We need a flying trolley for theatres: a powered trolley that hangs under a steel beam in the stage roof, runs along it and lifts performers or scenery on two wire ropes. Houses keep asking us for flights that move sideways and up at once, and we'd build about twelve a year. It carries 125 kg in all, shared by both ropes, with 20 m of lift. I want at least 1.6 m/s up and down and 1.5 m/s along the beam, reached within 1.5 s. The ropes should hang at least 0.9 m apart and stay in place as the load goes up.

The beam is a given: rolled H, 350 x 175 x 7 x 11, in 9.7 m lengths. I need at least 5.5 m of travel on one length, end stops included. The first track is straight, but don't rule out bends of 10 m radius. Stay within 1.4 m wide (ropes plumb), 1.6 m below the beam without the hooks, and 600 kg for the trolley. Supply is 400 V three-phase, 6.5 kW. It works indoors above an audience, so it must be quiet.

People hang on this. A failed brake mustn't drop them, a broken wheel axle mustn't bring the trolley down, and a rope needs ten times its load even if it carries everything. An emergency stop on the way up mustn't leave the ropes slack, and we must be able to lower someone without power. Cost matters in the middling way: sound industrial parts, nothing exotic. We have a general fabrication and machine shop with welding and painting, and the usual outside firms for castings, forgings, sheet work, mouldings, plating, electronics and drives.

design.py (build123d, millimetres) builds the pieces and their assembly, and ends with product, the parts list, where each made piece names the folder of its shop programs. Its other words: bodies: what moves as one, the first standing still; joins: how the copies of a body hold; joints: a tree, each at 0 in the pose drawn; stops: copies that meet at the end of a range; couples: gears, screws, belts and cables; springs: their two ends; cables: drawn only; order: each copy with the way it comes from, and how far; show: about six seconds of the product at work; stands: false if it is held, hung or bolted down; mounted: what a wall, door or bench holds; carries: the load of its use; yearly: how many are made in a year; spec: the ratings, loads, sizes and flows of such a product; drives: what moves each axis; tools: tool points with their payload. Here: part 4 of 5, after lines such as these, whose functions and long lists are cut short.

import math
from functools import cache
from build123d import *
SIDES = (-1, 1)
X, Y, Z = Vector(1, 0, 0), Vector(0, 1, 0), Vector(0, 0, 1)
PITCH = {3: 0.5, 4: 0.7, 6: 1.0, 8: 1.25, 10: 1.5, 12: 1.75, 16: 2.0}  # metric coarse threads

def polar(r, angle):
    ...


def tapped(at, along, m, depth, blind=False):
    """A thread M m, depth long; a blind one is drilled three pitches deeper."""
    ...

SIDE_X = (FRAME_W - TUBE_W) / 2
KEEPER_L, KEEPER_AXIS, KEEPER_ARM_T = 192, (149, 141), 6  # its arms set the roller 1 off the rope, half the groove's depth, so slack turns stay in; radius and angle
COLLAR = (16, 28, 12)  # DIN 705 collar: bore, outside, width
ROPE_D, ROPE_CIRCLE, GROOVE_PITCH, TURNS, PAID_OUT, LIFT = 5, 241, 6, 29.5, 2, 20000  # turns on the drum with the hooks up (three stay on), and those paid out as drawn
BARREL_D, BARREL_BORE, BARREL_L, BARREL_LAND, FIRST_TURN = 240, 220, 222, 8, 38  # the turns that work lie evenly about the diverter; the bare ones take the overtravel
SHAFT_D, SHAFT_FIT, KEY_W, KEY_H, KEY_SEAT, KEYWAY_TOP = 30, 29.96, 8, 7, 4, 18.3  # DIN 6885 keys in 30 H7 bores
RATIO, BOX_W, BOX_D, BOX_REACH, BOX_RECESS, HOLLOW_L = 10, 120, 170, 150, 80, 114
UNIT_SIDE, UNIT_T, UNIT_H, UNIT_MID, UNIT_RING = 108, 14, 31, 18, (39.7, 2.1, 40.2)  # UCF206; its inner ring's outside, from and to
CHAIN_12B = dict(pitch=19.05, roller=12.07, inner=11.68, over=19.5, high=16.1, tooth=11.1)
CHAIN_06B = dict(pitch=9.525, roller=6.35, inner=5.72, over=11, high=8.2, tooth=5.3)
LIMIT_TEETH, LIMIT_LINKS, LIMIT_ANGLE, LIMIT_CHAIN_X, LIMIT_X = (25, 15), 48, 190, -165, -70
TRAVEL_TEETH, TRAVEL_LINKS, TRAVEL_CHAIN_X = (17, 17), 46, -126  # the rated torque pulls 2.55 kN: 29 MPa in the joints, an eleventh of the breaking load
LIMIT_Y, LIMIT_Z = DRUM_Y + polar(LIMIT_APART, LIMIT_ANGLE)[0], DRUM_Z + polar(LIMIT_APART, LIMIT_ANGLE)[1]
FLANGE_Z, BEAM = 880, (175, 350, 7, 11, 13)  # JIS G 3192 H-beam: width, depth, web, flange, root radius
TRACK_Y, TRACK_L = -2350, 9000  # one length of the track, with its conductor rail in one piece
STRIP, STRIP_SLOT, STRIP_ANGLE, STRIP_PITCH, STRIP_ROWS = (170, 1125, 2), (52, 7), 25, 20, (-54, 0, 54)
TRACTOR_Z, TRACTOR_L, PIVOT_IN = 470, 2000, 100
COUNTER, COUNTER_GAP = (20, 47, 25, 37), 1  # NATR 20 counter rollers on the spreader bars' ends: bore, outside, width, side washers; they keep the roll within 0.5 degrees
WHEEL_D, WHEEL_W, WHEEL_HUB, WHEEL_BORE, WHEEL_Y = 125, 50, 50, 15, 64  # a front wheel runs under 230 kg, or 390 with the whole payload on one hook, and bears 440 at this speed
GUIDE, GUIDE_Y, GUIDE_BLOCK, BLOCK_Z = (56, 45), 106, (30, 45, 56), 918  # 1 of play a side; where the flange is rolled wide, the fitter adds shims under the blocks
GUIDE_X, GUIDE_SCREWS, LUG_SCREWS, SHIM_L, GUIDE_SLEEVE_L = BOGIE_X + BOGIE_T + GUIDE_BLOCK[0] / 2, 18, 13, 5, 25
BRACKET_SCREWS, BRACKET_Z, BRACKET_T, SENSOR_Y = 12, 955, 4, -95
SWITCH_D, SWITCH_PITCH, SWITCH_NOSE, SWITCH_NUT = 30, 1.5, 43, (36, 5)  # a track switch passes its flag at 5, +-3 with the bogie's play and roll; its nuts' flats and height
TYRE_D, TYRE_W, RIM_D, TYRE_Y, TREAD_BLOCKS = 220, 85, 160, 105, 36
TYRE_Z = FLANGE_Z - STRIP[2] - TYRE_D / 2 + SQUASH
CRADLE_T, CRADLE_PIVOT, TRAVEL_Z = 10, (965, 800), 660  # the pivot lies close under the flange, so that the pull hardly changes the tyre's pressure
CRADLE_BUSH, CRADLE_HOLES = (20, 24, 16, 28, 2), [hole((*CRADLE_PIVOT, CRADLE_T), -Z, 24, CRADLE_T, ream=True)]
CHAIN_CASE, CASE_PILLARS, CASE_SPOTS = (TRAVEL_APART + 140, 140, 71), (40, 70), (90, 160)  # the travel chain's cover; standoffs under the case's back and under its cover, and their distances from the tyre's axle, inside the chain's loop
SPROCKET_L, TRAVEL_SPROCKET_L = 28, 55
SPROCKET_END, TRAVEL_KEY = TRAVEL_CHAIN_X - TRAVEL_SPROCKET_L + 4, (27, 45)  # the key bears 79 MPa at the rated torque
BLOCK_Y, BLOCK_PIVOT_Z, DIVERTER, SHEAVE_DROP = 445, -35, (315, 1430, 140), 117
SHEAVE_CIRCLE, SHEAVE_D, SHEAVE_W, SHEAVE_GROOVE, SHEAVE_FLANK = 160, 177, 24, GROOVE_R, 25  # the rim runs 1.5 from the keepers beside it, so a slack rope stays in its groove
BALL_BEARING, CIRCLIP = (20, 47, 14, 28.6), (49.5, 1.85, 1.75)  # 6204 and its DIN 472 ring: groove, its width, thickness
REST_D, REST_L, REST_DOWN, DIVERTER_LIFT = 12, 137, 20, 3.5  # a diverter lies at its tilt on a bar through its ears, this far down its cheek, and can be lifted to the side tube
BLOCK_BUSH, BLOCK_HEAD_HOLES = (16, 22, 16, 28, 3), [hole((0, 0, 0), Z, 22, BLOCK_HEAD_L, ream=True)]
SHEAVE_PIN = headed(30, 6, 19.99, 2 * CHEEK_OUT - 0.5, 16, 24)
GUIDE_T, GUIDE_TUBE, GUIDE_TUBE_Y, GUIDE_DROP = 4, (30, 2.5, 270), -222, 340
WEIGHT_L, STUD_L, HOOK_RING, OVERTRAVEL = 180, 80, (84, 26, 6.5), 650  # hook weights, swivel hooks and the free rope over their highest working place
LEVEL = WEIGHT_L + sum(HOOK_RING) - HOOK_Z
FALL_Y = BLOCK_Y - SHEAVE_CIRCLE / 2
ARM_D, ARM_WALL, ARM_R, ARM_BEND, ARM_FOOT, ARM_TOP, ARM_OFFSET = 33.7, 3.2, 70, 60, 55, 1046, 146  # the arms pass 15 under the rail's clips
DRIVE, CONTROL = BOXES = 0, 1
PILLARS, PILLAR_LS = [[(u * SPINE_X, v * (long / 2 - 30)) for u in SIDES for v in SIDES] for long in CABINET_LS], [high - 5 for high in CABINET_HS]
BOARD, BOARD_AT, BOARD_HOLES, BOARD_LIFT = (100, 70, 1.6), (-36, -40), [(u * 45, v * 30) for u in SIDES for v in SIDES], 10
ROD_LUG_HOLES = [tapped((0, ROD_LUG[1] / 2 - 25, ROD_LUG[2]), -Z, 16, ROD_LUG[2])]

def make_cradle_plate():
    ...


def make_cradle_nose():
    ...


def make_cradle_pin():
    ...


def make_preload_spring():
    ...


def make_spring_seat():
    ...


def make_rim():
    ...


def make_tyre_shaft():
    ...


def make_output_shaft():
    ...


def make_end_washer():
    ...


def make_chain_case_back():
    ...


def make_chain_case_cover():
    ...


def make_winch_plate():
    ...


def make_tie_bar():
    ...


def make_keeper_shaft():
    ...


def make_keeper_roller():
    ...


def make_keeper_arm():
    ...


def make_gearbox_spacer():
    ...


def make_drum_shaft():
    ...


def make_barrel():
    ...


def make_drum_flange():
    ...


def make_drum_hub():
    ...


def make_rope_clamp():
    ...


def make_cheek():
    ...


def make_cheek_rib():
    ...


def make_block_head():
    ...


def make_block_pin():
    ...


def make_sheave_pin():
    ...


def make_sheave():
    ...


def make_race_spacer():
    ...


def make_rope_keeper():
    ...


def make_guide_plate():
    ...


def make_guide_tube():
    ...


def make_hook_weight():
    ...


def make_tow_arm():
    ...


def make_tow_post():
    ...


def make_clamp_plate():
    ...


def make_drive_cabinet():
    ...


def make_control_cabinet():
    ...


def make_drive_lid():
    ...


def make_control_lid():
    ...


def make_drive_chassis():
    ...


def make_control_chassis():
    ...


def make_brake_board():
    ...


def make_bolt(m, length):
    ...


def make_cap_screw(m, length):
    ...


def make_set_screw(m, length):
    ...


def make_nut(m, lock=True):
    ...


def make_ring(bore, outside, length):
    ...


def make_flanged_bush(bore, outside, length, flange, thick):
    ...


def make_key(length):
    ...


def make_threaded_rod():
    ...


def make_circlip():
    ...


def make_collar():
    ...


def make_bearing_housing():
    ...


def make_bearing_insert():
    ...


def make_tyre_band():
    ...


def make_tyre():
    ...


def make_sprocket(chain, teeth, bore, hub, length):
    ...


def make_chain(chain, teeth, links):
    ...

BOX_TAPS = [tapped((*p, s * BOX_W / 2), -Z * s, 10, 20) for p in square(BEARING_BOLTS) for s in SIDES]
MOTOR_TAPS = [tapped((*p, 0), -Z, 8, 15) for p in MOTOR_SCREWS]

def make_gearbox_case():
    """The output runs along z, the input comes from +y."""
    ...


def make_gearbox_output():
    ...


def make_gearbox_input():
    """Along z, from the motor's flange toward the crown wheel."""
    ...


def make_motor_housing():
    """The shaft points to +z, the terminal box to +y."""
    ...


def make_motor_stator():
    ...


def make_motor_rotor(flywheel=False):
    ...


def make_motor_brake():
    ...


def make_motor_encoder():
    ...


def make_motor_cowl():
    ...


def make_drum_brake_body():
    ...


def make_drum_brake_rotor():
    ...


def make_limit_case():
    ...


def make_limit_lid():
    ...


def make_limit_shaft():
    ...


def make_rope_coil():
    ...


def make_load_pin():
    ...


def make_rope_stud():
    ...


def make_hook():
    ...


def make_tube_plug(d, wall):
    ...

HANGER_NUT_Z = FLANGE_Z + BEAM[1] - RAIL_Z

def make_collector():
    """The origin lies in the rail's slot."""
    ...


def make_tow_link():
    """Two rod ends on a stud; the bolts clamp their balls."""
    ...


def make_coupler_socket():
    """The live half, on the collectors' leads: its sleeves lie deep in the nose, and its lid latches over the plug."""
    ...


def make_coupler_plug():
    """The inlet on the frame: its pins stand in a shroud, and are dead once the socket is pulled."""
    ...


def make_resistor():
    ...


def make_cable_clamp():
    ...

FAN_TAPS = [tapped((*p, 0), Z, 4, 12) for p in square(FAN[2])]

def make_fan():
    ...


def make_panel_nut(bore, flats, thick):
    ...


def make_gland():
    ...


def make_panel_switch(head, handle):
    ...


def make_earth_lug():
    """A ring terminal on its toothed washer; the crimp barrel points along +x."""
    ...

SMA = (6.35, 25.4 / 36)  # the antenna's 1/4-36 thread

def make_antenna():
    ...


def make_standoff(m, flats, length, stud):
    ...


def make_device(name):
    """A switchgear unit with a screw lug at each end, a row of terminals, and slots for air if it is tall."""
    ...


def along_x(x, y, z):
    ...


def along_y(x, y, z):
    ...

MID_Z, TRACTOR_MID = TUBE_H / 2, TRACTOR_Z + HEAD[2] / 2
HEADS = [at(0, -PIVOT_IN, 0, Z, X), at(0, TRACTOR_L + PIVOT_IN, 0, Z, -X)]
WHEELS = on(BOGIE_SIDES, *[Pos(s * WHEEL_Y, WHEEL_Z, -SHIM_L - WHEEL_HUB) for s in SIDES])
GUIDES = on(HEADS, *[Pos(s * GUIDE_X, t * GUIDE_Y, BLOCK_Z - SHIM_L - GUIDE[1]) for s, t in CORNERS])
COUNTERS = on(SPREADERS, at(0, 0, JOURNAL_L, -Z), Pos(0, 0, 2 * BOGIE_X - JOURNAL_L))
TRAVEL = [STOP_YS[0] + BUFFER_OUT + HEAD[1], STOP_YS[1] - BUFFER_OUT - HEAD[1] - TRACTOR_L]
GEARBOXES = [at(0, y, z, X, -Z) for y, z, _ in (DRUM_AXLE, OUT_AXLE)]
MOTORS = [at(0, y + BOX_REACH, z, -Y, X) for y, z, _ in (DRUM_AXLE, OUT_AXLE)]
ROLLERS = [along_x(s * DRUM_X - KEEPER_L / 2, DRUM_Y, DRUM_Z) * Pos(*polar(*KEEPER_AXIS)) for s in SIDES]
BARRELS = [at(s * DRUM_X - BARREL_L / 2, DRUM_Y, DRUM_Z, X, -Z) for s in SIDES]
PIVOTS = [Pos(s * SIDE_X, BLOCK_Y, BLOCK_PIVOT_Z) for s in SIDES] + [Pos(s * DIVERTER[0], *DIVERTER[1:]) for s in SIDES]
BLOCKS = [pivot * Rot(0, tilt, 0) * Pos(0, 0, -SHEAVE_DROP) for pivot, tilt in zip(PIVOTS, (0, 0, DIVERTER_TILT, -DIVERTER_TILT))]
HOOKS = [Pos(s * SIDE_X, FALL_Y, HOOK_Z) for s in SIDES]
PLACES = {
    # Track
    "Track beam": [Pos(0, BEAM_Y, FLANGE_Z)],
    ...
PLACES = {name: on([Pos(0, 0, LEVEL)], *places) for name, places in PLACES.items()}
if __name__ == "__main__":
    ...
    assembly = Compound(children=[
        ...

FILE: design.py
        *[place * piece for piece in [make_motor_stator()] for place in PLACES["Hoist motor stator"]],  # Hoist motor stator
        *[place * piece for piece in [make_motor_rotor(flywheel=True)] for place in PLACES["Hoist motor rotor"]],  # Hoist motor rotor
        *[place * piece for piece in [make_ring(30.05, 62, 16)] for place in PLACES["Hoist motor bearing"]],  # Hoist motor bearing
        *[place * piece for piece in [make_motor_brake()] for place in PLACES["Hoist motor brake"]],  # Hoist motor brake
        *[place * piece for piece in [make_motor_encoder()] for place in PLACES["Hoist motor encoder"]],  # Hoist motor encoder
        *[place * piece for piece in [make_motor_cowl()] for place in PLACES["Hoist motor cowl"]],  # Hoist motor cowl
        *[place * piece for piece in [make_gearbox_case()] for place in PLACES["Travel gearbox case"]],  # Travel gearbox case
        *[place * piece for piece in [make_gearbox_output()] for place in PLACES["Travel gearbox output"]],  # Travel gearbox output
        *[place * piece for piece in [make_gearbox_input()] for place in PLACES["Travel gearbox input"]],  # Travel gearbox input
        *[place * piece for piece in [make_motor_housing()] for place in PLACES["Travel motor housing"]],  # Travel motor housing
        *[place * piece for piece in [make_motor_stator()] for place in PLACES["Travel motor stator"]],  # Travel motor stator
        *[place * piece for piece in [make_motor_rotor()] for place in PLACES["Travel motor rotor"]],  # Travel motor rotor
        *[place * piece for piece in [make_ring(30.05, 62, 16)] for place in PLACES["Travel motor bearing"]],  # Travel motor bearing
        *[place * piece for piece in [make_motor_brake()] for place in PLACES["Travel motor brake"]],  # Travel motor brake
        *[place * piece for piece in [make_motor_encoder()] for place in PLACES["Travel motor encoder"]],  # Travel motor encoder
        *[place * piece for piece in [make_motor_cowl()] for place in PLACES["Travel motor cowl"]],  # Travel motor cowl
        *[place * piece for piece in [make_bolt(8, 25)] for place in PLACES["Motor bolt"]],  # Motor bolt
        *[place * piece for piece in [make_key(100)] for place in PLACES["Gearbox key"]],  # Gearbox key
        *[place * piece for piece in [make_key(50)] for place in PLACES["Long key"]],  # Long key
        *[place * piece for piece in [make_key(32)] for place in PLACES["Hub key"]],  # Hub key
        *[place * piece for piece in [make_key(25)] for place in PLACES["Sprocket key"]],  # Sprocket key
        *[place * piece for piece in [make_key(TRAVEL_KEY[1])] for place in PLACES["Travel key"]],  # Travel key
        *[place * piece for piece in [make_bearing_housing()] for place in PLACES["Bearing housing"]],  # Bearing housing
        *[place * piece for piece in [make_bearing_insert()] for place in PLACES["Bearing inner ring"]],  # Bearing inner ring
        *[place * piece for piece in [make_set_screw(6, 6)] for place in PLACES["Grub screw"]],  # Grub screw
        *[place * piece for piece in [make_set_screw(6, 10)] for place in PLACES["Sprocket screw"]],  # Sprocket screw
        *[place * piece for piece in [make_set_screw(8, 12)] for place in PLACES["Hub screw"]],  # Hub screw
        *[place * piece for piece in [make_cradle_plate()] for place in PLACES["Cradle plate"]],  # Cradle plate
        *[place * piece for piece in [make_cradle_nose()] for place in PLACES["Cradle nose"]],  # Cradle nose
        *[place * piece for piece in [make_bolt(10, 25)] for place in PLACES["Cradle bolt"]],  # Cradle bolt
        *[place * piece for piece in [make_flanged_bush(*CRADLE_BUSH)] for place in PLACES["Cradle bush"]],  # Cradle bush
        *[place * piece for piece in [make_cradle_pin()] for place in PLACES["Cradle pin"]],  # Cradle pin
        *[place * piece for piece in [make_nut(16)] for place in PLACES["Cradle nut"]],  # Cradle nut
        *[place * piece for piece in [make_bolt(10, 40)] for place in PLACES["Tyre bearing bolt"]],  # Tyre bearing bolt
        *[place * piece for piece in [make_nut(10)] for place in PLACES["Tyre bearing nut"]],  # Tyre bearing nut
        *[place * piece for piece in [make_tyre_shaft()] for place in PLACES["Tyre shaft"]],  # Tyre shaft
        *[place * piece for piece in [make_rim()] for place in PLACES["Rim"]],  # Rim
        *[place * piece for piece in [make_tyre_band()] for place in PLACES["Tyre band"]],  # Tyre band
        *[place * piece for piece in [make_tyre()] for place in PLACES["Tyre"]],  # Tyre
        *[place * piece for piece in [make_output_shaft()] for place in PLACES["Output shaft"]],  # Output shaft
        *[place * piece for piece in [make_end_washer()] for place in PLACES["End washer"]],  # End washer
        *[place * piece for piece in [make_bolt(10, 25)] for place in PLACES["End bolt"]],  # End bolt
        *[place * piece for piece in [make_sprocket(CHAIN_12B, TRAVEL_TEETH[0], SHAFT_D, 60, TRAVEL_SPROCKET_L)] for place in PLACES["Travel sprocket"]],  # Travel sprocket
        *[place * piece for piece in [make_chain(CHAIN_12B, TRAVEL_TEETH, TRAVEL_LINKS)] for place in PLACES["Travel chain"]],  # Travel chain
        *[place * piece for piece in [make_standoff(6, 10, CASE_PILLARS[0], 14)] for place in PLACES["Chain case foot"]],  # Chain case foot
        *[place * piece for piece in [make_chain_case_back()] for place in PLACES["Chain case back"]],  # Chain case back
        *[place * piece for piece in [make_standoff(6, 10, CASE_PILLARS[1], 14)] for place in PLACES["Chain case pillar"]],  # Chain case pillar
        *[place * piece for piece in [make_chain_case_cover()] for place in PLACES["Chain case cover"]],  # Chain case cover
        *[place * piece for piece in [make_cap_screw(6, 12)] for place in PLACES["Chain case screw"]],  # Chain case screw
        *[place * piece for piece in [make_threaded_rod()] for place in PLACES["Spring rod"]],  # Spring rod
        *[place * piece for piece in [make_preload_spring()] for place in PLACES["Preload spring"]],  # Preload spring
        *[place * piece for piece in [make_spring_seat()] for place in PLACES["Spring seat"]],  # Spring seat
        *[place * piece for piece in [make_nut(16, lock=False)] for place in PLACES["Rod nut"]],  # Rod nut
        *[place * piece for piece in [make_gearbox_spacer()] for place in PLACES["Gearbox spacer"]],  # Gearbox spacer
        *[place * piece for piece in [make_winch_plate()] for place in PLACES["Winch plate"]],  # Winch plate
        *[place * piece for piece in [make_bolt(10, 100)] for place in PLACES["Spacer bolt"]],  # Spacer bolt
        *[place * piece for piece in [make_drum_shaft()] for place in PLACES["Drum shaft"]],  # Drum shaft
        *[place * piece for piece in [make_barrel()] for place in PLACES["Barrel"]],  # Barrel
        *[place * piece for piece in [make_drum_flange()] for place in PLACES["Drum flange"]],  # Drum flange
        *[place * piece for piece in [make_drum_hub()] for place in PLACES["Drum hub"]],  # Drum hub
        *[place * piece for piece in [make_rope_coil()] for place in PLACES["Rope coil"]],  # Rope coil
        *[place * piece for piece in [make_rope_clamp()] for place in PLACES["Rope clamp"]],  # Rope clamp
        *[place * piece for piece in [make_bolt(8, 20)] for place in PLACES["Clamp screw"]],  # Clamp screw
        *[place * piece for piece in [make_bolt(10, 35)] for place in PLACES["Drum bearing bolt"]],  # Drum bearing bolt
        *[place * piece for piece in [make_nut(10)] for place in PLACES["Drum bearing nut"]],  # Drum bearing nut
        *[place * piece for piece in [make_tie_bar()] for place in PLACES["Tie bar"]],  # Tie bar
        *[place * piece for piece in [make_bolt(12, 25)] for place in PLACES["Tie bolt"]],  # Tie bolt
        *[place * piece for piece in [make_keeper_shaft()] for place in PLACES["Keeper shaft"]],  # Keeper shaft
        *[place * piece for piece in [make_bolt(8, 20)] for place in PLACES["Keeper bolt"]],  # Keeper bolt
        *[place * piece for piece in [make_keeper_arm()] for place in PLACES["Keeper arm"]],  # Keeper arm
        *[place * piece for piece in [make_bolt(8, 25)] for place in PLACES["Keeper arm bolt"]],  # Keeper arm bolt
        *[place * piece for piece in [make_nut(8)] for place in PLACES["Keeper arm nut"]],  # Keeper arm nut
        *[place * piece for piece in [make_keeper_roller()] for place in PLACES["Keeper roller"]],  # Keeper roller
        *[place * piece for piece in [make_collar()] for place in PLACES["Collar"]],  # Collar
        *[place * piece for piece in [make_drum_brake_body()] for place in PLACES["Drum brake"]],  # Drum brake
        *[place * piece for piece in [make_drum_brake_rotor()] for place in PLACES["Drum brake rotor"]],  # Drum brake rotor
        *[place * piece for piece in [make_bolt(8, 120)] for place in PLACES["Brake bolt"]],  # Brake bolt
        *[place * piece for piece in [make_nut(8)] for place in PLACES["Brake nut"]],  # Brake nut
        *[place * piece for piece in [make_bolt(10, 25)] for place in PLACES["Foot bolt"]],  # Foot bolt
        *[place * piece for piece in [make_limit_case()] for place in PLACES["Limit switch case"]],  # Limit switch case
        *[place * piece for piece in [make_limit_lid()] for place in PLACES["Limit switch lid"]],  # Limit switch lid
        *[place * piece for piece in [make_limit_shaft()] for place in PLACES["Limit switch shaft"]],  # Limit switch shaft
        *[place * piece for piece in [make_sprocket(CHAIN_06B, LIMIT_TEETH[0], SHAFT_D, 56, SPROCKET_L)] for place in PLACES["Drum sprocket"]],  # Drum sprocket
        *[place * piece for piece in [make_sprocket(CHAIN_06B, LIMIT_TEETH[1], 12, 34, SPROCKET_L)] for place in PLACES["Limit sprocket"]],  # Limit sprocket
        *[place * piece for piece in [make_chain(CHAIN_06B, LIMIT_TEETH, LIMIT_LINKS)] for place in PLACES["Limit chain"]],  # Limit chain
        *[place * piece for piece in [make_bolt(6, 12)] for place in PLACES["Pad bolt"]],  # Pad bolt
        *[place * piece for piece in [make_block_head()] for place in PLACES["Block head"]],  # Block head
        *[place * piece for piece in [make_cheek()] for place in PLACES["Cheek"]],  # Cheek
        *[place * piece for piece in [make_cheek_rib()] for place in PLACES["Cheek rib"]],  # Cheek rib
        *[place * piece for piece in [make_flanged_bush(*BLOCK_BUSH)] for place in PLACES["Block bush"]],  # Block bush
        *[place * piece for piece in [make_block_pin()] for place in PLACES["Block pin"]],  # Block pin
        *[place * piece for piece in [make_nut(12)] for place in PLACES["Block nut"]],  # Block nut
        *[place * piece for piece in [make_sheave()] for place in PLACES["Sheave"]],  # Sheave
        *[place * piece for piece in [make_ring(BALL_BEARING[3] + 0.1, *BALL_BEARING[1:3])] for place in PLACES["Sheave bearing outer ring"]],  # Sheave bearing outer ring
        *[place * piece for piece in [make_ring(BALL_BEARING[0], BALL_BEARING[3], BALL_BEARING[2])] for place in PLACES["Sheave bearing inner ring"]],  # Sheave bearing inner ring
        *[place * piece for piece in [make_circlip()] for place in PLACES["Sheave circlip"]],  # Sheave circlip
        *[place * piece for piece in [make_race_spacer()] for place in PLACES["Race spacer"]],  # Race spacer
        *[place * piece for piece in [make_sheave_pin()] for place in PLACES["Sheave pin"]],  # Sheave pin
        *[place * piece for piece in [make_load_pin()] for place in PLACES["Load pin"]],  # Load pin
        *[place * piece for piece in [make_cap_screw(6, 10)] for place in PLACES["Load pin screw"]],  # Load pin screw
        *[place * piece for piece in [make_nut(16)] for place in PLACES["Sheave nut"]],  # Sheave nut
        *[place * piece for piece in [make_rope_keeper()] for place in PLACES["Rope keeper"]],  # Rope keeper
        *[place * piece for piece in [make_cap_screw(6, 50)] for place in PLACES["Cheek screw"]],  # Cheek screw
        *[place * piece for piece in [make_nut(6)] for place in PLACES["Cheek nut"]],  # Cheek nut
        *[place * piece for piece in [make_guide_plate()] for place in PLACES["Guide plate"]],  # Guide plate
        *[place * piece for piece in [make_guide_tube()] for place in PLACES["Guide tube"]],  # Guide tube
        *[place * piece for piece in [make_tube_plug(*GUIDE_TUBE[:2])] for place in PLACES["Tube plug"]],  # Tube plug
        *[place * piece for piece in [make_cap_screw(6, 60)] for place in PLACES["Guide plate screw"]],  # Guide plate screw
        *[place * piece for piece in [make_nut(6)] for place in PLACES["Guide plate nut"]],  # Guide plate nut
        *[place * piece for piece in [make_hook_weight()] for place in PLACES["Hook weight"]],  # Hook weight
        *[place * piece for piece in [make_rope_stud()] for place in PLACES["Rope stud"]],  # Rope stud
        *[place * piece for piece in [make_hook()] for place in PLACES["Swivel hook"]],  # Swivel hook
        *[place * piece for piece in [make_clamp_plate()] for place in PLACES["Clamp plate"]],  # Clamp plate
        *[place * piece for piece in [make_tow_arm()] for place in PLACES["Tow arm"]],  # Tow arm
        *[place * piece for piece in [make_tow_post()] for place in PLACES["Tow post"]],  # Tow post
        *[place * piece for piece in [make_tube_plug(ARM_D, ARM_WALL)] for place in PLACES["Arm plug"]],  # Arm plug
        *[place * piece for piece in [make_bolt(10, 130)] for place in PLACES["Arm clamp bolt"]],  # Arm clamp bolt
        *[place * piece for piece in [make_nut(10)] for place in PLACES["Arm clamp nut"]],  # Arm clamp nut
        *[place * piece for piece in [make_tow_link()] for place in PLACES["Tow link"]],  # Tow link
        *[place * piece for piece in [make_bolt(8, 60)] for place in PLACES["Tow bolt"]],  # Tow bolt
        *[place * piece for piece in [make_bolt(8, 30)] for place in PLACES["Eye bolt"]],  # Eye bolt
        *[place * piece for piece in [make_nut(8)] for place in PLACES["Tow nut"]],  # Tow nut
        *[place * piece for piece in [make_collector()] for place in PLACES["Collector"]],  # Collector
        *[place * piece for piece in [make_coupler_socket()] for place in PLACES["Coupler socket"]],  # Coupler socket
        *[place * piece for piece in [make_coupler_plug()] for place in PLACES["Coupler plug"]],  # Coupler plug
        *[place * piece for piece in [make_drive_cabinet()] for place in PLACES["Drive cabinet"]],  # Drive cabinet
        *[place * piece for piece in [make_control_cabinet()] for place in PLACES["Control cabinet"]],  # Control cabinet
        *[place * piece for piece in [make_drive_chassis()] for place in PLACES["Drive chassis"]],  # Drive chassis
        *[place * piece for piece in [make_control_chassis()] for place in PLACES["Control chassis"]],  # Control chassis
        *[place * piece for piece in [make_standoff(6, 10, PILLAR_LS[DRIVE], 14)] for place in PLACES["Drive pillar"]],  # Drive pillar
        *[place * piece for piece in [make_standoff(6, 10, PILLAR_LS[CONTROL], 14)] for place in PLACES["Control pillar"]],  # Control pillar
        *[place * piece for piece in [make_drive_lid()] for place in PLACES["Drive lid"]],  # Drive lid
        *[place * piece for piece in [make_control_lid()] for place in PLACES["Control lid"]],  # Control lid
        *[place * piece for piece in [make_cap_screw(6, 12)] for place in PLACES["Lid screw"]],  # Lid screw
        *[place * piece for piece in [make_gland()] for place in PLACES["Gland"]],  # Gland
        *[place * piece for piece in [make_panel_nut(20, 26, 5)] for place in PLACES["Gland nut"]],  # Gland nut
        *[place * piece for piece in [make_panel_switch(36, True)] for place in PLACES["Isolator"]],  # Isolator
        *[place * piece for piece in [make_panel_switch(40, False)] for place in PLACES["Emergency stop"]],  # Emergency stop
        *[place * piece for piece in [make_panel_nut(22, 28, 5)] for place in PLACES["Switch nut"]],  # Switch nut
        *[place * piece for piece in [make_device("Terminal rail")] for place in PLACES["Terminal rail"]],  # Terminal rail
        *[place * piece for piece in [make_device("Breaker")] for place in PLACES["Breaker"]],  # Breaker
        *[place * piece for piece in [make_device("Contactor")] for place in PLACES["Contactor"]],  # Contactor
        *[place * piece for piece in [make_device("Inverter")] for place in PLACES["Inverter"]],  # Inverter
        *[place * piece for piece in [make_device("Power supply")] for place in PLACES["Power supply"]],  # Power supply
        *[place * piece for piece in [make_device("Controller")] for place in PLACES["Controller"]],  # Controller
        *[place * piece for piece in [make_device("Hold-up module")] for place in PLACES["Hold-up module"]],  # Hold-up module
        *[place * piece for piece in [make_device("Brake relay")] for place in PLACES["Brake relay"]],  # Brake relay
        *[place * piece for piece in [make_cap_screw(4, 8)] for place in PLACES["Device screw"]],  # Device screw
        *[place * piece for piece in [make_fan()] for place in PLACES["Fan"]],  # Fan
        *[place * piece for piece in [make_cap_screw(4, 8)] for place in PLACES["Fan screw"]],  # Fan screw
        *[place * piece for piece in [make_earth_lug()] for place in PLACES["Earth lug"]],  # Earth lug
        *[place * piece for piece in [make_bolt(6, 16)] for place in PLACES["Frame earth bolt"]],  # Frame earth bolt
        *[place * piece for piece in [make_bolt(6, 12)] for place in PLACES["Earth stud"]],  # Earth stud
        *[place * piece for piece in [make_nut(6)] for place in PLACES["Earth nut"]],  # Earth nut
        *[place * piece for piece in [make_antenna()] for place in PLACES["Antenna"]],  # Antenna
        *[place * piece for piece in [make_panel_nut(SMA[0], 8, 2)] for place in PLACES["Antenna nut"]],  # Antenna nut
        *[place * piece for piece in [make_cable_clamp()] for place in PLACES["Cable clamp"]],  # Cable clamp
        *[place * piece for piece in [make_standoff(3, 5.5, BOARD_LIFT, 4.5)] for place in PLACES["Board pillar"]],  # Board pillar
        *[place * piece for piece in [make_brake_board()] for place in PLACES["Brake board"]],  # Brake board
        *[place * piece for piece in [make_cap_screw(3, 6)] for place in PLACES["Board screw"]],  # Board screw
        *[place * piece for piece in [make_resistor()] for place in PLACES["Braking resistor"]],  # Braking resistor
    ])


# ---- The product ----
S235, S355, C45, CRMO, FREE, ALUMINIUM = "mild steel S235", "structural steel S355", "steel C45", "alloy steel 42CrMo4", "free-cutting steel 11SMnPb30", "aluminium 6061-T6"
ANODISED = "#26262a anodised aluminium"
STEEL, RACE, BRONZE = "steel", "bearing steel 100Cr6", "sintered bronze"
GREY, BLACK, WHITE, YELLOW, ZINC, BRIGHT = "#6e6b67 paint", "#29292b paint", "#e4e8ea paint", "#e2c24a plastic", "zinc steel", "bright steel"
HOIST_MOTOR = "IEC 100L B14 induction motor 3 kW, 1430 rpm, 400 V, with 23 N m spring brake (monitored, hand release), flywheel fan and encoder"
TRAVEL_MOTOR = "IEC 100L B14 induction motor 2.2 kW, 1430 rpm, 400 V, with 12 N m spring brake (monitored, hand release) and encoder"
BUFFER_NAME, COUNTER_NAME = "hydraulic buffer with front flange, 200 stroke, 2 kJ", "yoke track roller NATR 20 PP, 20 x 47 x 25"
HOIST_GEARBOX, TRAVEL_GEARBOX = [f"hypoid bevel gearbox 10:1, {nm} N m, hollow shaft 30, IEC 100 B14 input" for nm in (400, 300)]
BRAKE_NAME, UNIT_NAME = "twin-disc spring-applied brake 250 N m (monitored, hand release), 24 V 80 W, bore 30", "four-bolt flange ball bearing, size 206, bore 30, with set screw"
LIMIT_NAME, THRUST_NAME = "rotary cam limit switch 50:1, 4 contacts, with absolute encoder, 24 V", "thrust ball bearing 51206, 30 x 52 x 16"
WHEEL_NAME, GUIDE_NAME = "polyurethane wheel 125 x 50, 92 Shore A, bore 15, ball-bearing, cast iron, 550 kg", "polyurethane guide roller 56 x 45, bore 12, ball-bearing"
TYRE_NAME = "press-on treaded rubber tyre on a steel band, 220 x 85, bore 160, 400 kg"
RAIL_NAME, COUPLER_NAME = "enclosed conductor rail 50 x 75, 4 poles, 60 A, 9 m", "IEC 60309 surface inlet plug and trailing socket, 3P+E, 400 V 32 A"


def made(folder, material, finish, **more):
    return {"folder": folder, "material": material, "finish": finish, **more}


def bought(what, material, finish, grams, threads=(), **more):
    return {"bought": what, "material": material, "finish": finish, "grams": grams, **({"threads": threads} if threads else {}), **more}


def stud(d, z0, z1, pitch=None):
    return {"male": True, "d": d, "pitch": pitch or PITCH[d], "from": [0, 0, z0], "to": [0, 0, z1]}


def socket(d, z0, z1, pitch=None):
    return {**stud(d, z0, z1, pitch), "male": False}


def threads_of(holes):
    return [{"male": False, "d": h["tap"], "pitch": PITCH[h["tap"]], "from": h["at"], "to": tuple(Vector(h["at"]) + Vector(h["along"]) * h["depth"])} for h in holes]


def sprocket_thread(hub, bore, length=SPROCKET_L):
    return threads_of([tapped((0, hub / 2, length - 10), -Y, 6, (hub - bore) / 2)])


def lid_pillar(length, grams):
    return bought(f"hexagon standoff M6 x {length}, male-female", STEEL, ZINC, grams, [stud(6, 0, -14), socket(6, length, length - 15)])


PIECES = {
    "Track beam": bought("rolled H-beam JIS G 3192 350 x 175 x 7 x 11, 9.7 m, drilled", S235, BLACK, 479200),
    "Grip strip": made("grip_strip", S235, GREY),
    "Hanger arm": made("hanger_arm", S235, BLACK),
    "Grommet": bought("push-in rubber grommet for a 14 hole in 4 mm, bore 10", "rubber", "black rubber", 2),
    "Flag": made("flag", S235, BLACK),
    "Flag plug": bought("ribbed plug for square tube 50 x 3", "LDPE", "black plastic", 14),
    "Stop plate": made("stop_plate", S235, BLACK),
    "End stop": made("end_stop", S235, BLACK),
    "Stop rib": made("stop_rib", S235, BLACK),
    "Stop bolt": {"bought": "ISO4017 M12x45"},
    "Stop nut": {"bought": "ISO7040 M12"},
    "Buffer": bought(BUFFER_NAME, STEEL, BLACK, 6000),
    "Buffer plunger": bought(BUFFER_NAME, STEEL, BRIGHT, 3000),
    "Buffer bolt": {"bought": "ISO4017 M10x45"},
    "Buffer nut": {"bought": "ISO7040 M10"},
    "Reflector": bought("retroreflective target plate 300 x 120", "aluminium", "white paint", 390),
    "Reflector bolt": {"bought": "ISO4017 M6x16"},
    "Conductor rail": bought(RAIL_NAME, "PVC", "#dde3e8 plastic", 8300),
    "Conductor": bought(RAIL_NAME, "copper", "copper", 1930),
    "Rail joint clip": bought("joint cover clip for enclosed conductor rail", "PVC", YELLOW, 160),
    "Rail feed clip": bought("clip-on end feed with terminals for enclosed conductor rail, 400 V 60 A", "PVC", "grey plastic", 420),
    "Rail end cap clip": bought("clip-on insulating end cap for enclosed conductor rail", "PVC", "grey plastic", 70),
    "Rail hanger clip": bought("hanger clip for enclosed conductor rail, M10 stud", STEEL, ZINC, 170, [stud(10, HANGER_NUT_Z, HANGER_NUT_Z + 21)]),
    "Hanger nut": {"bought": "ISO7040 M10"},
    "Front tube": made("front_tube", S235, GREY),
    "Rear tube": made("rear_tube", S235, GREY),
    "Side tube": made("side_tube", S235, GREY),
    "Cross tube": made("cross_tube", S235, GREY),
    "Spine": made("spine", S235, GREY),
    "Short tie": made("short_tie", S235, GREY),
    "Catch tray": made("catch_tray", "steel DC01", GREY),
    "Tube cap": made("tube_cap", S235, GREY),
    "Foot sleeve": made("foot_sleeve", S235, GREY),
    "Upright": made("upright", S235, GREY),
    "Upright cap": made("upright_cap", S235, GREY),
    "Brace": made("brace", S235, GREY),
    "Outrigger": made("outrigger", S235, GREY),
    "Outrigger cap": made("outrigger_cap", S235, GREY),
    "Doubler": made("doubler", S235, GREY),
    "Block ear": made("block_ear", S235, GREY),
    "Diverter ear": made("diverter_ear", S355, GREY),
    "Diverter web": made("diverter_web", S235, GREY),
    "Diverter rest": made("diverter_rest", S235, GREY),
    "Pad": made("pad", S235, GREY),
    "Drive bearer": made("drive_bearer", S235, GREY),
    "Control bearer": made("control_bearer", S235, GREY),
    "Side rail": made("side_rail", S235, GREY),
    "Rail tie": made("rail_tie", S235, GREY),
    "Cradle post": made("cradle_post", S235, GREY),
    "Head plate": made("head_plate", S235, GREY),
    "Head band": made("head_band", S235, GREY),
    "Head back": made("head_back", S235, GREY),
    "Head hub": made("head_hub", S235, GREY),
    "Hub ring": made("hub_ring", S235, GREY),
    "Rod lug": made("rod_lug", S235, GREY, threads=threads_of(ROD_LUG_HOLES)),
    "Cradle ear": made("cradle_ear", S235, GREY),
    "Swivel bush": bought("sintered bronze bush 30 x 38 x 30", BRONZE, "bronze", 85),
    "Thrust bearing race": bought(THRUST_NAME, RACE, BRIGHT, 48.1),
    "Thrust bearing balls": bought(THRUST_NAME, RACE, BRIGHT, 32.5),
    "Thrust bearing washer": bought(THRUST_NAME, RACE, BRIGHT, 49.4),
    "Swivel pin": made("swivel_pin", CRMO, "blackened steel"),
    "Post": made("post", S355, BLACK),
    "Post bolt": {"bought": "ISO4017 M10x90"},
    "Post nut": {"bought": "ISO7040 M10"},
    "Cross bar": made("cross_bar", S355, BLACK),
    "Spreader bar": made("spreader_bar", S355, BLACK),
    "Counter roller": bought(COUNTER_NAME, RACE, "blackened steel", 125),
    "Counter roller race": bought(COUNTER_NAME, RACE, BRIGHT, 120),
    "Bogie plate": made("bogie_plate", S355, BLACK),
    "Cross washer": {"bought": "ISO7089 M16"},
    "Cross bolt": {"bought": "ISO4017 M16x40"},
    "Spreader bolt": {"bought": "ISO4017 M12x30"},
    "Wheel centre": bought(WHEEL_NAME, "cast iron", "grey paint", 1240),
    "Wheel tread": bought(WHEEL_NAME, "polyurethane", "#2e2b29 rubber", 216),
    "Wheel bearing": bought(WHEEL_NAME, RACE, BRIGHT, 118),
    "Wheel axle": made("wheel_axle", CRMO, ZINC),
    "Wheel spacer": made("wheel_spacer", FREE, ZINC),
    "Wheel washer": {"bought": "ISO7089 M12"},
    "Wheel nut": {"bought": "ISO7040 M12"},
    "Axle spacer": made("axle_spacer", FREE, ZINC),
    "Guide block": made("guide_block", S235, BLACK),
    "Guide block screw": {"bought": "ISO4762 M8x40"},
    "Guide roller": bought(GUIDE_NAME, "polyurethane on steel", "#c9bd62 plastic", 260),
    "Guide roller bearing": bought(GUIDE_NAME, RACE, BRIGHT, 92),
    "Guide sleeve": made("guide_sleeve", FREE, ZINC),
    "Guide axle": {"bought": "ISO4762 M12x100"},
    "Drop lug": made("drop_lug", S355, BLACK),
    "Lug screw": {"bought": "ISO4762 M8x16"},
    "Switch bracket": made("switch_bracket", S235, BLACK),
    "Bracket screw": {"bought": "ISO4762 M8x12"},
    "Track switch": bought("inductive safety proximity switch M30 x 1.5, flush, two monitored outputs, 24 V, range 12 mm", "brass", "nickel", 150, [stud(SWITCH_D, BRACKET_T, -SWITCH_NOSE, SWITCH_PITCH)]),
    "Track switch nut": bought("panel nut M30 x 1.5", "brass", "nickel", 18, [socket(SWITCH_D, 0, SWITCH_NUT[1], SWITCH_PITCH)]),
    "Distance sensor": bought("laser distance sensor 0.05 to 100 m, SSI, 24 V 5 W", "aluminium", "#30343a paint", 450),
    "Hoist gearbox case": bought(HOIST_GEARBOX, "aluminium", "#6e7072 paint", 6200, threads_of(BOX_TAPS)),
    "Hoist gearbox output": bought(HOIST_GEARBOX, STEEL, BRIGHT, 2700),
    "Hoist gearbox input": bought(HOIST_GEARBOX, STEEL, BRIGHT, 500),
    "Hoist motor housing": bought(HOIST_MOTOR, "aluminium", "#3a3c3e paint", 5200, threads_of(MOTOR_TAPS)),
    "Hoist motor stator": bought(HOIST_MOTOR, "electrical steel and copper", "copper", 11000),
    "Hoist motor rotor": bought(HOIST_MOTOR, STEEL, BRIGHT, 11400),
    "Hoist motor bearing": bought(HOIST_MOTOR, RACE, BRIGHT, 200),
    "Hoist motor brake": bought(HOIST_MOTOR, STEEL, ZINC, 3800),
    "Hoist motor encoder": bought(HOIST_MOTOR, "aluminium", "aluminium", 250),
    "Hoist motor cowl": bought(HOIST_MOTOR, STEEL, BLACK, 900),
    "Travel gearbox case": bought(TRAVEL_GEARBOX, "aluminium", "#6e7072 paint", 6200, threads_of(BOX_TAPS)),
    "Travel gearbox output": bought(TRAVEL_GEARBOX, STEEL, BRIGHT, 2700),
    "Travel gearbox input": bought(TRAVEL_GEARBOX, STEEL, BRIGHT, 500),
    "Travel motor housing": bought(TRAVEL_MOTOR, "aluminium", "#3a3c3e paint", 5200, threads_of(MOTOR_TAPS)),
    "Travel motor stator": bought(TRAVEL_MOTOR, "electrical steel and copper", "copper", 9500),
    "Travel motor rotor": bought(TRAVEL_MOTOR, STEEL, BRIGHT, 6800),
    "Travel motor bearing": bought(TRAVEL_MOTOR, RACE, BRIGHT, 200),
    "Travel motor brake": bought(TRAVEL_MOTOR, STEEL, ZINC, 3800),
    "Travel motor encoder": bought(TRAVEL_MOTOR, "aluminium", "aluminium", 250),
    "Travel motor cowl": bought(TRAVEL_MOTOR, STEEL, BLACK, 900),
    "Motor bolt": {"bought": "ISO4017 M8x25"},
    "Long key": bought("parallel key DIN6885 A 8 x 7 x 50", C45, BRIGHT, 21),
    "Gearbox key": bought("parallel key DIN6885 A 8 x 7 x 100", C45, BRIGHT, 43),
    "Hub key": bought("parallel key DIN6885 A 8 x 7 x 32", C45, BRIGHT, 13),
    "Sprocket key": bought("parallel key DIN6885 A 8 x 7 x 25", C45, BRIGHT, 10),
    "Travel key": bought("parallel key DIN6885 A 8 x 7 x 45", C45, BRIGHT, 19),
    "Bearing housing": bought(UNIT_NAME, "cast iron", BLACK, 960),
    "Bearing inner ring": bought(UNIT_NAME, RACE, BRIGHT, 140, threads_of([tapped((UNIT_RING[0] / 2, 0, UNIT_RING[2] - 4.5), -X, 6, 5)])),
    "Grub screw": {"bought": "ISO4026 M6x6"},
    "Sprocket screw": {"bought": "ISO4026 M6x10"},
    "Hub screw": {"bought": "ISO4026 M8x12"},
    "Cradle plate": made("cradle_plate", S235, GREY),
    "Cradle nose": made("cradle_nose", S235, GREY),
    "Cradle bolt": {"bought": "ISO4017 M10x25"},
    "Cradle bush": bought("flanged sintered bush 20 x 24 x 16, flange 28 x 2", BRONZE, "bronze", 27),
    "Cradle pin": made("cradle_pin", CRMO, ZINC),
    "Cradle nut": {"bought": "ISO7040 M16"},
    "Tyre bearing bolt": {"bought": "ISO4017 M10x40"},
    "Tyre bearing nut": {"bought": "ISO7040 M10"},
    "Tyre shaft": made("tyre_shaft", C45, BRIGHT),
    "Rim": made("rim", ALUMINIUM, ANODISED),
    "Tyre band": bought(TYRE_NAME, STEEL, "blackened steel", 1400),
    "Tyre": bought(TYRE_NAME, "rubber", "#35322e rubber", 1400),
    "Output shaft": made("output_shaft", C45, BRIGHT),
    "End washer": made("end_washer", FREE, ZINC),
    "End bolt": {"bought": "ISO4017 M10x25"},
    "Travel sprocket": bought("sprocket 12B-1, 17 hardened teeth, hub 55 long, bore 30 with keyway", C45, "steel", 1350, sprocket_thread(60, SHAFT_D, TRAVEL_SPROCKET_L)),
    "Travel chain": bought("roller chain 12B-1, 46 pitches, 29 kN", STEEL, "steel", 1010),
    "Chain case foot": lid_pillar(CASE_PILLARS[0], 27),
    "Chain case back": made("chain_case_back", "steel DC01", GREY),
    "Chain case pillar": lid_pillar(CASE_PILLARS[1], 48),
    "Chain case cover": made("chain_case_cover", "steel DC01", GREY),
    "Chain case screw": {"bought": "ISO4762 M6x12"},
    "Spring rod": {"bought": "ROD M16x245"},
    "Preload spring": made("preload_spring", "spring steel", "steel"),
    "Spring seat": made("spring_seat", FREE, ZINC),
    "Rod nut": {"bought": "ISO4032 M16"},
    "Gearbox spacer": made("gearbox_spacer", ALUMINIUM, ANODISED),
    "Winch plate": made("winch_plate", S235, BLACK),
    "Spacer bolt": {"bought": "ISO4017 M10x100"},
    "Drum shaft": made("drum_shaft", CRMO, BRIGHT),
    "Barrel": made("barrel", S355, BRIGHT),
    "Drum flange": made("drum_flange", S235, BLACK),
    "Drum hub": made("drum_hub", S355, BLACK),
    "Rope coil": bought("galvanised steel wire rope 5 mm, 7 x 19, 17.7 kN, wound", "steel wire rope", "#8d8778 steel", 2075),
    "Rope clamp": made("rope_clamp", S235, ZINC),
    "Clamp screw": {"bought": "ISO4017 M8x20"},
    "Drum bearing bolt": {"bought": "ISO4017 M10x35"},
    "Drum bearing nut": {"bought": "ISO7040 M10"},
    "Tie bar": made("tie_bar", ALUMINIUM, ANODISED),
    "Tie bolt": {"bought": "ISO4017 M12x25"},
    "Keeper shaft": made("keeper_shaft", "stainless steel 303", "stainless steel"),
    "Keeper bolt": {"bought": "ISO4017 M8x20"},
    "Keeper arm": made("keeper_arm", S235, ZINC),
    "Keeper arm bolt": {"bought": "ISO4017 M8x25"},
    "Keeper arm nut": {"bought": "ISO7040 M8"},
    "Keeper roller": made("keeper_roller", "acetal (POM)", "#4f73c4 plastic"),
    "Collar": bought("shaft collar DIN 705 A 16", STEEL, "blackened steel", 38, threads_of([tapped((COLLAR[1] / 2, 0, COLLAR[2] / 2), -X, 6, 6)])),
    "Drum brake": bought(BRAKE_NAME, STEEL, "#6b6d6a steel", 8600),
    "Drum brake rotor": bought(BRAKE_NAME, "steel with linings", "blackened steel", 1700),
    "Brake bolt": {"bought": "ISO4017 M8x120", "finish": "yellow zinc, brass-coloured"},
    "Brake nut": {"bought": "ISO7040 M8"},
    "Foot bolt": {"bought": "ISO4017 M10x25"},
    "Limit switch case": bought(LIMIT_NAME, "PA6", "#2e2e2e plastic", 700),
    "Limit switch lid": bought(LIMIT_NAME, "PC", "#f2d816 plastic", 110),
    "Limit switch shaft": bought(LIMIT_NAME, "stainless steel", BRIGHT, 120),
    "Drum sprocket": bought("sprocket 06B-1, 25 teeth, bore 30 with keyway", C45, "steel", 420, sprocket_thread(56, SHAFT_D)),
    "Limit sprocket": bought("sprocket 06B-1, 15 teeth, bore 12", C45, "steel", 180, sprocket_thread(34, 12)),
    "Limit chain": bought("roller chain 06B-1, 48 pitches", STEEL, "steel", 190),
    "Pad bolt": {"bought": "ISO4017 M6x12"},
    "Block head": made("block_head", S235, GREY),
    "Cheek": made("cheek", S235, GREY),
    "Cheek rib": made("cheek_rib", S235, GREY),
    "Block bush": bought("flanged sintered bush 16 x 22 x 16, flange 28 x 3", BRONZE, "bronze", 23),
    "Block pin": made("block_pin", CRMO, ZINC),
    "Block nut": {"bought": "ISO7040 M12"},
    "Sheave": made("sheave", C45, ZINC),
    "Sheave bearing outer ring": {"bought": "BEARING 6204"},
    "Sheave bearing inner ring": {"bought": "BEARING 6204"},
    "Sheave circlip": bought("bore circlip DIN 472 47 x 1.75", "spring steel", "blackened steel", 7, flexible=True),
    "Race spacer": made("race_spacer", FREE, ZINC),
    "Sheave pin": made("sheave_pin", CRMO, ZINC),
    "Load pin": bought("load measuring pin 20 x 40 with keeper arm, 10 kN, M16, CAN, 24 V", "stainless steel", "stainless steel", 190, [stud(16, *[SHEAVE_PIN[k][1] for k in (-3, -1)])]),
    "Load pin screw": {"bought": "ISO4762 M6x10"},
    "Sheave nut": {"bought": "ISO7040 M16"},
    "Rope keeper": made("rope_keeper", FREE, ZINC),
    "Cheek screw": {"bought": "ISO4762 M6x50"},
    "Cheek nut": {"bought": "ISO7040 M6"},
    "Guide plate": made("guide_plate", S235, GREY),
    "Guide tube": made("guide_tube", S235, GREY),
    "Tube plug": bought("ribbed plug for round tube 30 x 2.5", "LDPE", "#d0d0d0 plastic", 6),
    "Guide plate screw": {"bought": "ISO4762 M6x60"},
    "Guide plate nut": {"bought": "ISO7040 M6"},
    "Hook weight": made("hook_weight", S355, BLACK),
    "Rope stud": bought("swaged stud terminal M12 for 5 mm wire rope, thread lock", "stainless steel", "stainless steel", 90, [stud(12, 0, -22)]),
    "Swivel hook": bought("plain positioning swivel with load ring, M12 stud, 500 kg, thread lock", STEEL, ZINC, 420, [stud(12, 0, -22)]),
    "Clamp plate": made("clamp_plate", S235, GREY),
    "Tow arm": made("tow_arm", S235, GREY),
    "Tow post": made("tow_post", S235, GREY),
    "Arm plug": bought("ribbed plug for round tube 33.7 x 3.2", "LDPE", "#d0d0d0 plastic", 7),
    "Arm clamp bolt": {"bought": "ISO4017 M10x130"},
    "Arm clamp nut": {"bought": "ISO7040 M10"},
    "Tow link": bought("link rod with two rod ends ISO 12240-4 K 8, 115 between centres", STEEL, ZINC, 110),
    "Tow bolt": {"bought": "ISO4017 M8x60"},
    "Eye bolt": {"bought": "ISO4017 M8x30"},
    "Tow nut": {"bought": "ISO7040 M8"},
    "Collector": bought("current collector trolley, 4 poles, 40 A, for enclosed conductor rail", "PA6", YELLOW, 650),
    "Coupler socket": bought(COUPLER_NAME, "PA6", "#d2402a plastic", 330),
    "Coupler plug": bought(COUPLER_NAME, "PA6", "#d2402a plastic", 260),
    "Drive cabinet": made("drive_cabinet", "steel DC01", WHITE),
    "Control cabinet": made("control_cabinet", "steel DC01", WHITE),
    "Drive chassis": made("drive_chassis", S235, ZINC),
    "Control chassis": made("control_chassis", S235, ZINC),
    "Drive pillar": lid_pillar(PILLAR_LS[DRIVE], 98),
    "Control pillar": lid_pillar(PILLAR_LS[CONTROL], 78),
    "Drive lid": made("drive_lid", "steel DC01", WHITE),
    "Control lid": made("control_lid", "steel DC01", WHITE),
    "Lid screw": {"bought": "ISO4762 M6x12"},
    "Gland": bought("cable gland M20 x 1.5, cable 6 to 12 mm, IP68", "PA6", "grey plastic", 12, [stud(20, 0, -10, 1.5)]),
    "Gland nut": bought("gland lock nut M20 x 1.5", "PA6", "grey plastic", 3, [socket(20, 0, 5, 1.5)]),
    "Isolator": bought("lockable isolator switch, 3 poles, 400 V 32 A, 22 mm", "PA6", "red plastic", 120, [stud(22, 0, -14, 1.5)]),
    "Emergency stop": bought("latching mushroom emergency stop switch for a 22 mm hole, two NC contacts, 24 V", "PA6", "red plastic", 60, [stud(22, 0, -14, 1.5)]),
    "Switch nut": bought("panel nut M22 x 1.5", "PA6", "black plastic", 4, [socket(22, 0, 5, 1.5)]),
    "Terminal rail": bought("terminal strip, 22 ways, 6 mm2, 41 A, with earth bar", "PC", "grey plastic", 420),
    "Breaker": bought("circuit breaker, 3 poles, C16, 400 V", "PC", "white plastic", 330),
    "Contactor": bought("safety contactor, 3 poles, 25 A, 24 V coil", "PC", "grey plastic", 380),
    "Inverter": bought("closed-loop vector inverter 400 V 4 kW, 18 A peak, with safe torque off, filter, brake chopper and fan", "PC", "#30343a plastic", 1700),
    "Power supply": bought("enclosed power supply 400 V to 24 V 350 W, 14.6 A", "aluminium", "aluminium", 760),

    "Controller": bought("safety motion controller 24 V with data radio", "PC", "#e0b818 plastic", 450),
    "Hold-up module": bought("capacitor hold-up module 24 V 20 A, 100 J, with mains failure signal", "aluminium", "aluminium", 500),
    "Brake relay": bought("two-channel safety relay 24 V, force-guided contacts in series, 10 A, with feedback contact", "PC", "#e0b818 plastic", 320),
    "Device screw": {"bought": "ISO4762 M4x8"},
    "Fan": bought("axial fan 80 x 25 with M4 inserts, 24 V 4 W", "PBT", "black plastic", 95, threads_of(FAN_TAPS)),
    "Fan screw": {"bought": "ISO4762 M4x8"},
    "Earth lug": bought("crimp ring terminal M6 for 2.5 mm2, with toothed washer", "copper", "tin", 3),
    "Frame earth bolt": {"bought": "ISO4017 M6x16"},
    "Earth stud": {"bought": "ISO4017 M6x12"},
    "Earth nut": {"bought": "ISO7040 M6"},
    "Antenna": bought("stub antenna 2.4 GHz with SMA bulkhead socket", "brass and TPE", "black plastic", 12, [stud(SMA[0], 0, -10, SMA[1])]),
    "Antenna nut": bought("SMA bulkhead nut 1/4-36", "brass", "nickel", 0.4, [socket(SMA[0], 0, 2, SMA[1])]),
    "Cable clamp": bought("split cable clamp block for three cables, 7, 7 and 11", "PA6", "black plastic", 75),
    "Board pillar": bought("hexagon standoff M3 x 10, male-female", "brass", "nickel", 2, [stud(3, 0, -4.5), socket(3, BOARD_LIFT, BOARD_LIFT - 7.5)]),
    "Brake board": made("brake_board", "FR4", "green"),
    "Board screw": {"bought": "ISO4762 M3x6"},
    "Braking resistor": bought("finned braking resistor 100 ohm, 3 kW for 15 s, with thermal switch", "aluminium", "aluminium", 900),
}


def copies(name, *numbers):
    return [f"{name}-{n}" for n in numbers or range(1, len(PLACES[name]) + 1)]


def every(*names):
    return [copy for name in names for copy in copies(name)]


def share(k, parts, *names):
    """Of each name, the copies of the k-th of so many like groups."""
    return [copy for name in names for n, copy in enumerate(copies(name)) if n * parts // len(PLACES[name]) == k]


def spot(x, y, z):
    return [round(v, 3) for v in (x, y, z + LEVEL)]


def point(place, *local):
    return (place * Pos(*local)).position


def turned_by(place, way):
    return [round(v, 4) + 0 for v in point(place, *way) - place.position]


# ---- Bodies and joints ----
ENDS, HANDS = ("front", "rear"), ("left", "right")
BLOCK_NAMES = [f"{hand} {kind}" for kind in ("block", "diverter") for hand in HANDS]
BOGIE_SIDE = ("Bogie plate", "Wheel bearing", "Wheel axle", "Wheel spacer", "Wheel washer", "Wheel nut", "Axle spacer", "Guide block", "Guide block screw", "Guide roller bearing", "Guide sleeve", "Guide axle", "Drop lug", "Lug screw")
BOGIE_MIDDLE = ("Thrust bearing washer", "Swivel pin", "Post", "Post bolt", "Post nut", "Cross bar", "Spreader bar", "Counter roller race", "Cross washer", "Cross bolt", "Spreader bolt")
MOTOR_FIXED = ("motor housing", "motor stator", "motor bearing", "motor brake", "motor encoder", "motor cowl")
BODIES = {"track": every("Track beam", "Grip strip", "Hanger arm", "Grommet", "Flag", "Flag plug", "Stop plate", "End stop", "Stop rib", "Stop bolt", "Stop nut", "Buffer", "Buffer plunger", "Buffer bolt", "Buffer nut",
                         "Reflector", "Reflector bolt", "Conductor rail", "Conductor", "Rail joint clip", "Rail feed clip", "Rail end cap clip", "Rail hanger clip", "Hanger nut"), "trolley": []}
JOINTS = []


def hinge(name, parent, members, place, **more):
    """A body and its hinge, about the z axis of place."""
    BODIES[name] = members
    JOINTS.append({"name": name, "type": "hinge", "on": parent, "moves": name, "at": spot(*place.position), "axis": turned_by(place, Z), **more})


ROPE_A_DEGREE, HOIST = math.pi * ROPE_CIRCLE / 360, [-360 * PAID_OUT, round(360 * (LIFT / (math.pi * ROPE_CIRCLE) - PAID_OUT))]
RUN_A_DEGREE = math.pi * TYRE_D / 360
SWIVEL = round(math.degrees((GUIDE_X - GUIDE[0] / 2 - BEAM[0] / 2) / GUIDE_Y), 2)  # a bogie swivels 15 degrees each way on curves; this is what the straight track leaves it
JOINTS.append({"name": "travel", "type": "slide", "on": "track", "moves": "trolley", "at": spot(0, TRACTOR_L / 2, FLANGE_Z + BEAM[3]), "axis": [0, 1, 0], "range": TRAVEL})
for k, end in enumerate(ENDS):
    switch = every("Switch bracket", "Bracket screw", "Track switch", "Track switch nut") if end == "front" else []
    hinge(f"{end} bogie", "trolley", share(k, 2, *BOGIE_SIDE, *BOGIE_MIDDLE) + switch, HEADS[k] * Pos(0, 0, TRACTOR_MID), range=[-SWIVEL, SWIVEL])
for n, (wheel, roller) in enumerate(zip(WHEELS, GUIDES), 1):
    hinge(f"wheel {n}", f"{ENDS[n > 4]} bogie", share(n - 1, 8, "Wheel centre", "Wheel tread"), wheel * Pos(0, 0, WHEEL_HUB / 2))
    hinge(f"guide roller {n}", f"{ENDS[n > 4]} bogie", copies("Guide roller", n), roller * Pos(0, 0, GUIDE[1] / 2))
    hinge(f"counter roller {n}", f"{ENDS[n > 4]} bogie", copies("Counter roller", n), COUNTERS[n - 1] * Pos(0, 0, COUNTER[2] / 2))
hinge("cradle", "trolley", every("Cradle plate", "Cradle nose", "Cradle bolt", "Cradle bush", "Tyre bearing bolt", "Tyre bearing nut", "Travel chain", "Chain case foot", "Chain case back", "Chain case pillar", "Chain case cover", "Chain case screw", "Travel gearbox case", *[f"Travel {part}" for part in MOTOR_FIXED])
      + share(1, 2, "Bearing housing", "Motor bolt"), along_x(0, *CRADLE_PIVOT), range=[0, 0.65])  # 10 at the tyre
hinge("tyre", "cradle", every("Tyre", "Tyre band", "Rim", "Tyre shaft") + ["Travel sprocket-1", "Sprocket screw-3", "Travel key-1", "Long key-2", "Hub screw-5"] + copies("Bearing inner ring", 3, 4) + copies("Grub screw", 3, 4), along_x(0, TYRE_Y, TYRE_Z), range=[end / RUN_A_DEGREE for end in TRAVEL])
hinge("travel output", "cradle", every("Travel gearbox output", "Output shaft", "End washer", "End bolt") + ["Travel sprocket-2", "Sprocket screw-4", "Travel key-2", "Long key-3"], GEARBOXES[1])
hinge("travel rotor", "cradle", every("Travel motor rotor", "Travel gearbox input") + ["Long key-5"], MOTORS[1])
hinge("hoist", "trolley", every("Drum shaft", "Gearbox key", "Barrel", "Drum flange", "Drum hub", "Hub key", "Rope coil", "Rope clamp", "Clamp screw", "Hoist gearbox output", "Drum brake rotor", "Drum sprocket") + ["Sprocket screw-1", "Sprocket key-1"]
      + copies("Long key", 1) + copies("Hub screw", 1, 2, 3, 4) + copies("Bearing inner ring", 1, 2) + copies("Grub screw", 1, 2), GEARBOXES[0], range=HOIST)
hinge("hoist rotor", "trolley", every("Hoist motor rotor", "Hoist gearbox input") + ["Long key-4"], MOTORS[0])
hinge("limit shaft", "trolley", every("Limit switch shaft", "Limit sprocket") + ["Sprocket screw-2"], along_x(LIMIT_X, LIMIT_Y, LIMIT_Z))
for k, name in enumerate(BLOCK_NAMES):
    members = share(k, 4, "Block head", "Cheek", "Cheek rib", "Block bush", "Sheave bearing inner ring", "Race spacer", "Sheave nut", "Rope keeper")
    if k < 2:
        members += share(k, 2, "Sheave pin", "Guide plate", "Guide tube", "Tube plug", "Guide plate screw", "Guide plate nut") + share(k, 6, "Cheek screw", "Cheek nut")
        swing = dict(slack=True, holds_by="load")  # it swings freely, and the rope pulls it into line
    else:
        members += share(k - 2, 2, "Load pin", "Load pin screw") + share(k - 1, 3, "Cheek screw", "Cheek nut")
        swing = dict(range=sorted((0, -SIDES[k - 2] * DIVERTER_LIFT)))  # its weight keeps it on its rest
    hinge(name, "trolley", members, PIVOTS[k] * along_y(0, 0, 0), **swing)
    hinge(f"{name} sheave", name, share(k, 4, "Sheave", "Sheave bearing outer ring", "Sheave circlip"), BLOCKS[k] * along_x(0, 0, 0))
for k, hand in enumerate(HANDS):
    hinge(f"{hand} keeper", "trolley", share(k, 2, "Keeper roller"), ROLLERS[k] * Pos(0, 0, KEEPER_L / 2))
    BODIES[f"{hand} hook"] = share(k, 2, "Hook weight", "Rope stud", "Swivel hook")
    JOINTS.append({"name": f"{hand} fall", "type": "cord", "on": f"{hand} block", "moves": f"{hand} hook", "at": spot(SIDES[k] * SIDE_X, FALL_Y, BLOCK_PIVOT_Z - SHEAVE_DROP), "axis": [0, 0, -1], "range": [turn * ROPE_A_DEGREE for turn in HOIST]})
BODIES["trolley"] = [copy for copy in every(*PIECES) if not any(copy in members for members in BODIES.values())]

COUPLES = [
    {"follows": "travel", "drive": "tyre", "ratio": RUN_A_DEGREE, "between": [f"Grip strip-{int((TYRE_Y - TRACK_Y) // STRIP[1]) + 1}", "Tyre-1"], "friction": True, "planet": True},
    {"follows": "travel output", "drive": "tyre", "between": ["Travel sprocket-2", "Travel sprocket-1"], "belt": "Travel chain-1"},
    {"follows": "travel rotor", "drive": "travel output", "ratio": RATIO, "between": ["Travel gearbox input-1", "Travel gearbox output-1"], "unit": True},
    {"follows": "hoist rotor", "drive": "hoist", "ratio": RATIO, "between": ["Hoist gearbox input-1", "Hoist gearbox output-1"], "unit": True},
    {"follows": "limit shaft", "drive": "hoist", "between": ["Limit sprocket-1", "Drum sprocket-1"], "belt": "Limit chain-1"},
    *[{"follows": f"{hand} fall", "drive": "hoist", "ratio": ROPE_A_DEGREE, "drum": barrel} for hand, barrel in zip(HANDS, copies("Barrel"))],
    *[{"follows": f"wheel {n}", "drive": "tyre", "ratio": -TYRE_D / WHEEL_D * turned_by(WHEELS[n - 1], Z)[0], "between": [wheel, "Track beam-1"], "friction": True, "planet": True} for n, wheel in enumerate(copies("Wheel tread"), 1)],
]


# ---- Joins ----
def joined(how, name, other, *numbers):
    """Each copy of name with the copy of other that numbers gives (0: none), or with the one of its group."""
    ours = copies(name)
    numbers = numbers or [1 + k * len(PLACES[other]) // len(ours) for k in range(len(ours))]
    return [[copy, f"{other}-{n}", how] for copy, n in zip(ours, numbers) if n]


WELDS = [
    ("Grip strip", "Track beam"), ("Hanger arm", "Track beam"), ("Flag", "Track beam"), ("End stop", "Stop plate"), ("Stop rib", "Stop plate"), ("Stop rib", "End stop"),
    ("Side tube", "Front tube"), ("Side tube", "Rear tube"), ("Side tube", "Cross tube"), ("Spine", "Cross tube"), ("Spine", "Rear tube"), ("Short tie", "Spine"), ("Short tie", "Side tube"), ("Catch tray", "Front tube"), ("Catch tray", "Cross tube"),
    ("Tube cap", "Front tube", 1, 1), ("Tube cap", "Rear tube", 0, 0, 1, 1),
    ("Foot sleeve", "Front tube", *[1] * 8), ("Foot sleeve", "Cross tube", *[0] * 8, *[0, 1, 1, 1] * 2), ("Foot sleeve", "Side tube", *[0] * 8, 1, 0, 0, 0, 2),
    ("Upright", "Side tube"), ("Upright cap", "Upright", 1, 2, 3, 4), ("Brace", "Upright", 1, 3), ("Brace", "Upright", 2, 4), ("Outrigger", "Upright cap", 1, 2, 3, 4),
    ("Outrigger cap", "Outrigger"), ("Outrigger cap", "Upright cap", 1, 2, 3, 4), ("Outrigger", "Doubler"), ("Doubler", "Side rail"),
    ("Cradle post", "Rail tie"), ("Cradle post", "Upright cap", 5, 6), ("Diverter ear", "Diverter rest"), ("Pad", "Head plate", 0, 0, 0, 0, 4),
    ("Block ear", "Side tube"), ("Diverter ear", "Spine"), ("Diverter ear", "Diverter web"), ("Diverter web", "Spine"), ("Pad", "Front tube", 1), ("Pad", "Side rail", 0, 1), ("Pad", "Spine", 0, 0, 2), ("Pad", "Rail tie", 0, 0, 0, 1), ("Drive bearer", "Spine"), ("Control bearer", "Side rail", 1, 1),
    ("Side rail", "Rail tie"), ("Side rail", "Head back", 1, 1), ("Side rail", "Head back", 2, 2), ("Side rail", "Head plate", 1, 1), ("Side rail", "Head plate", 2, 2), ("Side rail", "Head plate", 3, 3), ("Side rail", "Head plate", 4, 4),
    ("Head plate", "Head band"), ("Head plate", "Head back"), ("Head plate", "Head hub"), ("Hub ring", "Head hub"), ("Hub ring", "Head plate"), ("Rod lug", "Head plate", 2), ("Cradle ear", "Cradle post"),
    ("Post", "Cross bar"), ("Drum flange", "Barrel"), ("Drum hub", "Drum flange"), ("Cheek", "Block head"), ("Cheek rib", "Cheek"), ("Guide tube", "Guide plate"), ("Tow arm", "Clamp plate", 1), ("Tow post", "Clamp plate", 3),
]
# The thrust races are a push fit, and the load keeps them in
PRESSED = [("Swivel bush", "Head hub"), ("Thrust bearing race", "Head hub"), ("Cradle bush", "Cradle plate"), ("Block bush", "Block head"), ("Tyre band", "Rim"), ("Flag plug", "Flag"), ("Sheave bearing outer ring", "Sheave"), ("Tube plug", "Guide tube"), ("Arm plug", "Tow arm", 1), ("Arm plug", "Tow post", 0, 1)]
JOINS = [join for pair in WELDS for join in joined("weld", *pair)] + [join for pair in PRESSED for join in joined("press", *pair)]
JOINS += [join for clip in ("Rail joint clip", "Rail feed clip", "Rail end cap clip", "Rail hanger clip") for join in joined("clamp", clip, "Conductor rail")] + joined("linked", "Rope coil", "Barrel")


# ---- Ropes and wiring ----
def cable(d, *points, finish="black rubber"):
    """Straight runs between the points, with bends of 3.5 diameters. A name among the points is the body that carries those after it."""
    corners, body = [], "trolley"
    for p in points:
        if isinstance(p, str):
            body = p
        else:
            corners.append((body, Vector(p)))
    ways = [(q - p).normalized() for (_, p), (_, q) in zip(corners, corners[1:])]
    through = [(*corners[0], ways[0])]
    for (body, p), before, after in zip(corners[1:], ways, ways[1:]):
        cut = 3.5 * d * math.tan(math.radians(before.get_angle(after) / 2))
        through += [(body, p - before * cut, before), (body, p + after * cut, after)] if cut > d / 2 else [(body, p, (before + after).normalized())]
    return laid(d, finish, through + [(*corners[-1], ways[-1])])


def laid(d, finish, through):
    return {"d": d, "finish": finish, "through": [[body, spot(*p), [round(v, 4) for v in way]] for body, p, way in through]}


def rope(k):
    """From the bottom of the drum back to the diverter, forward to the block, and down to the hook.
    It meets the drum's groove at 3.9 degrees at most and the block at 3.8, where ISO 16625 allows 4 for six-strand rope.
    The load hangs on both ropes, and their plain swivels grip under its weight, so neither rope can unlay."""
    start, r = point(BARRELS[k], ROPE_CIRCLE / 2, 0, FIRST_TURN + PAID_OUT * GROOVE_PITCH), SHEAVE_CIRCLE / 2
    wraps = [(BLOCK_NAMES[n], point(BLOCKS[n], 0, *polar(r, a)), turned_by(BLOCKS[n], (0, *polar(1, a + way)))) for n, angles, way in ((k + 2, range(90, -91, -45), -90), (k, range(90, 181, 45), 90)) for a in angles]
    return laid(ROPE_D, ROPE_FINISH, [("trolley", start, (wraps[0][1] - start).normalized())] + wraps + [(f"{HANDS[k]} hook", point(HOOKS[k], 0, 0, STUD_L), -Z)])
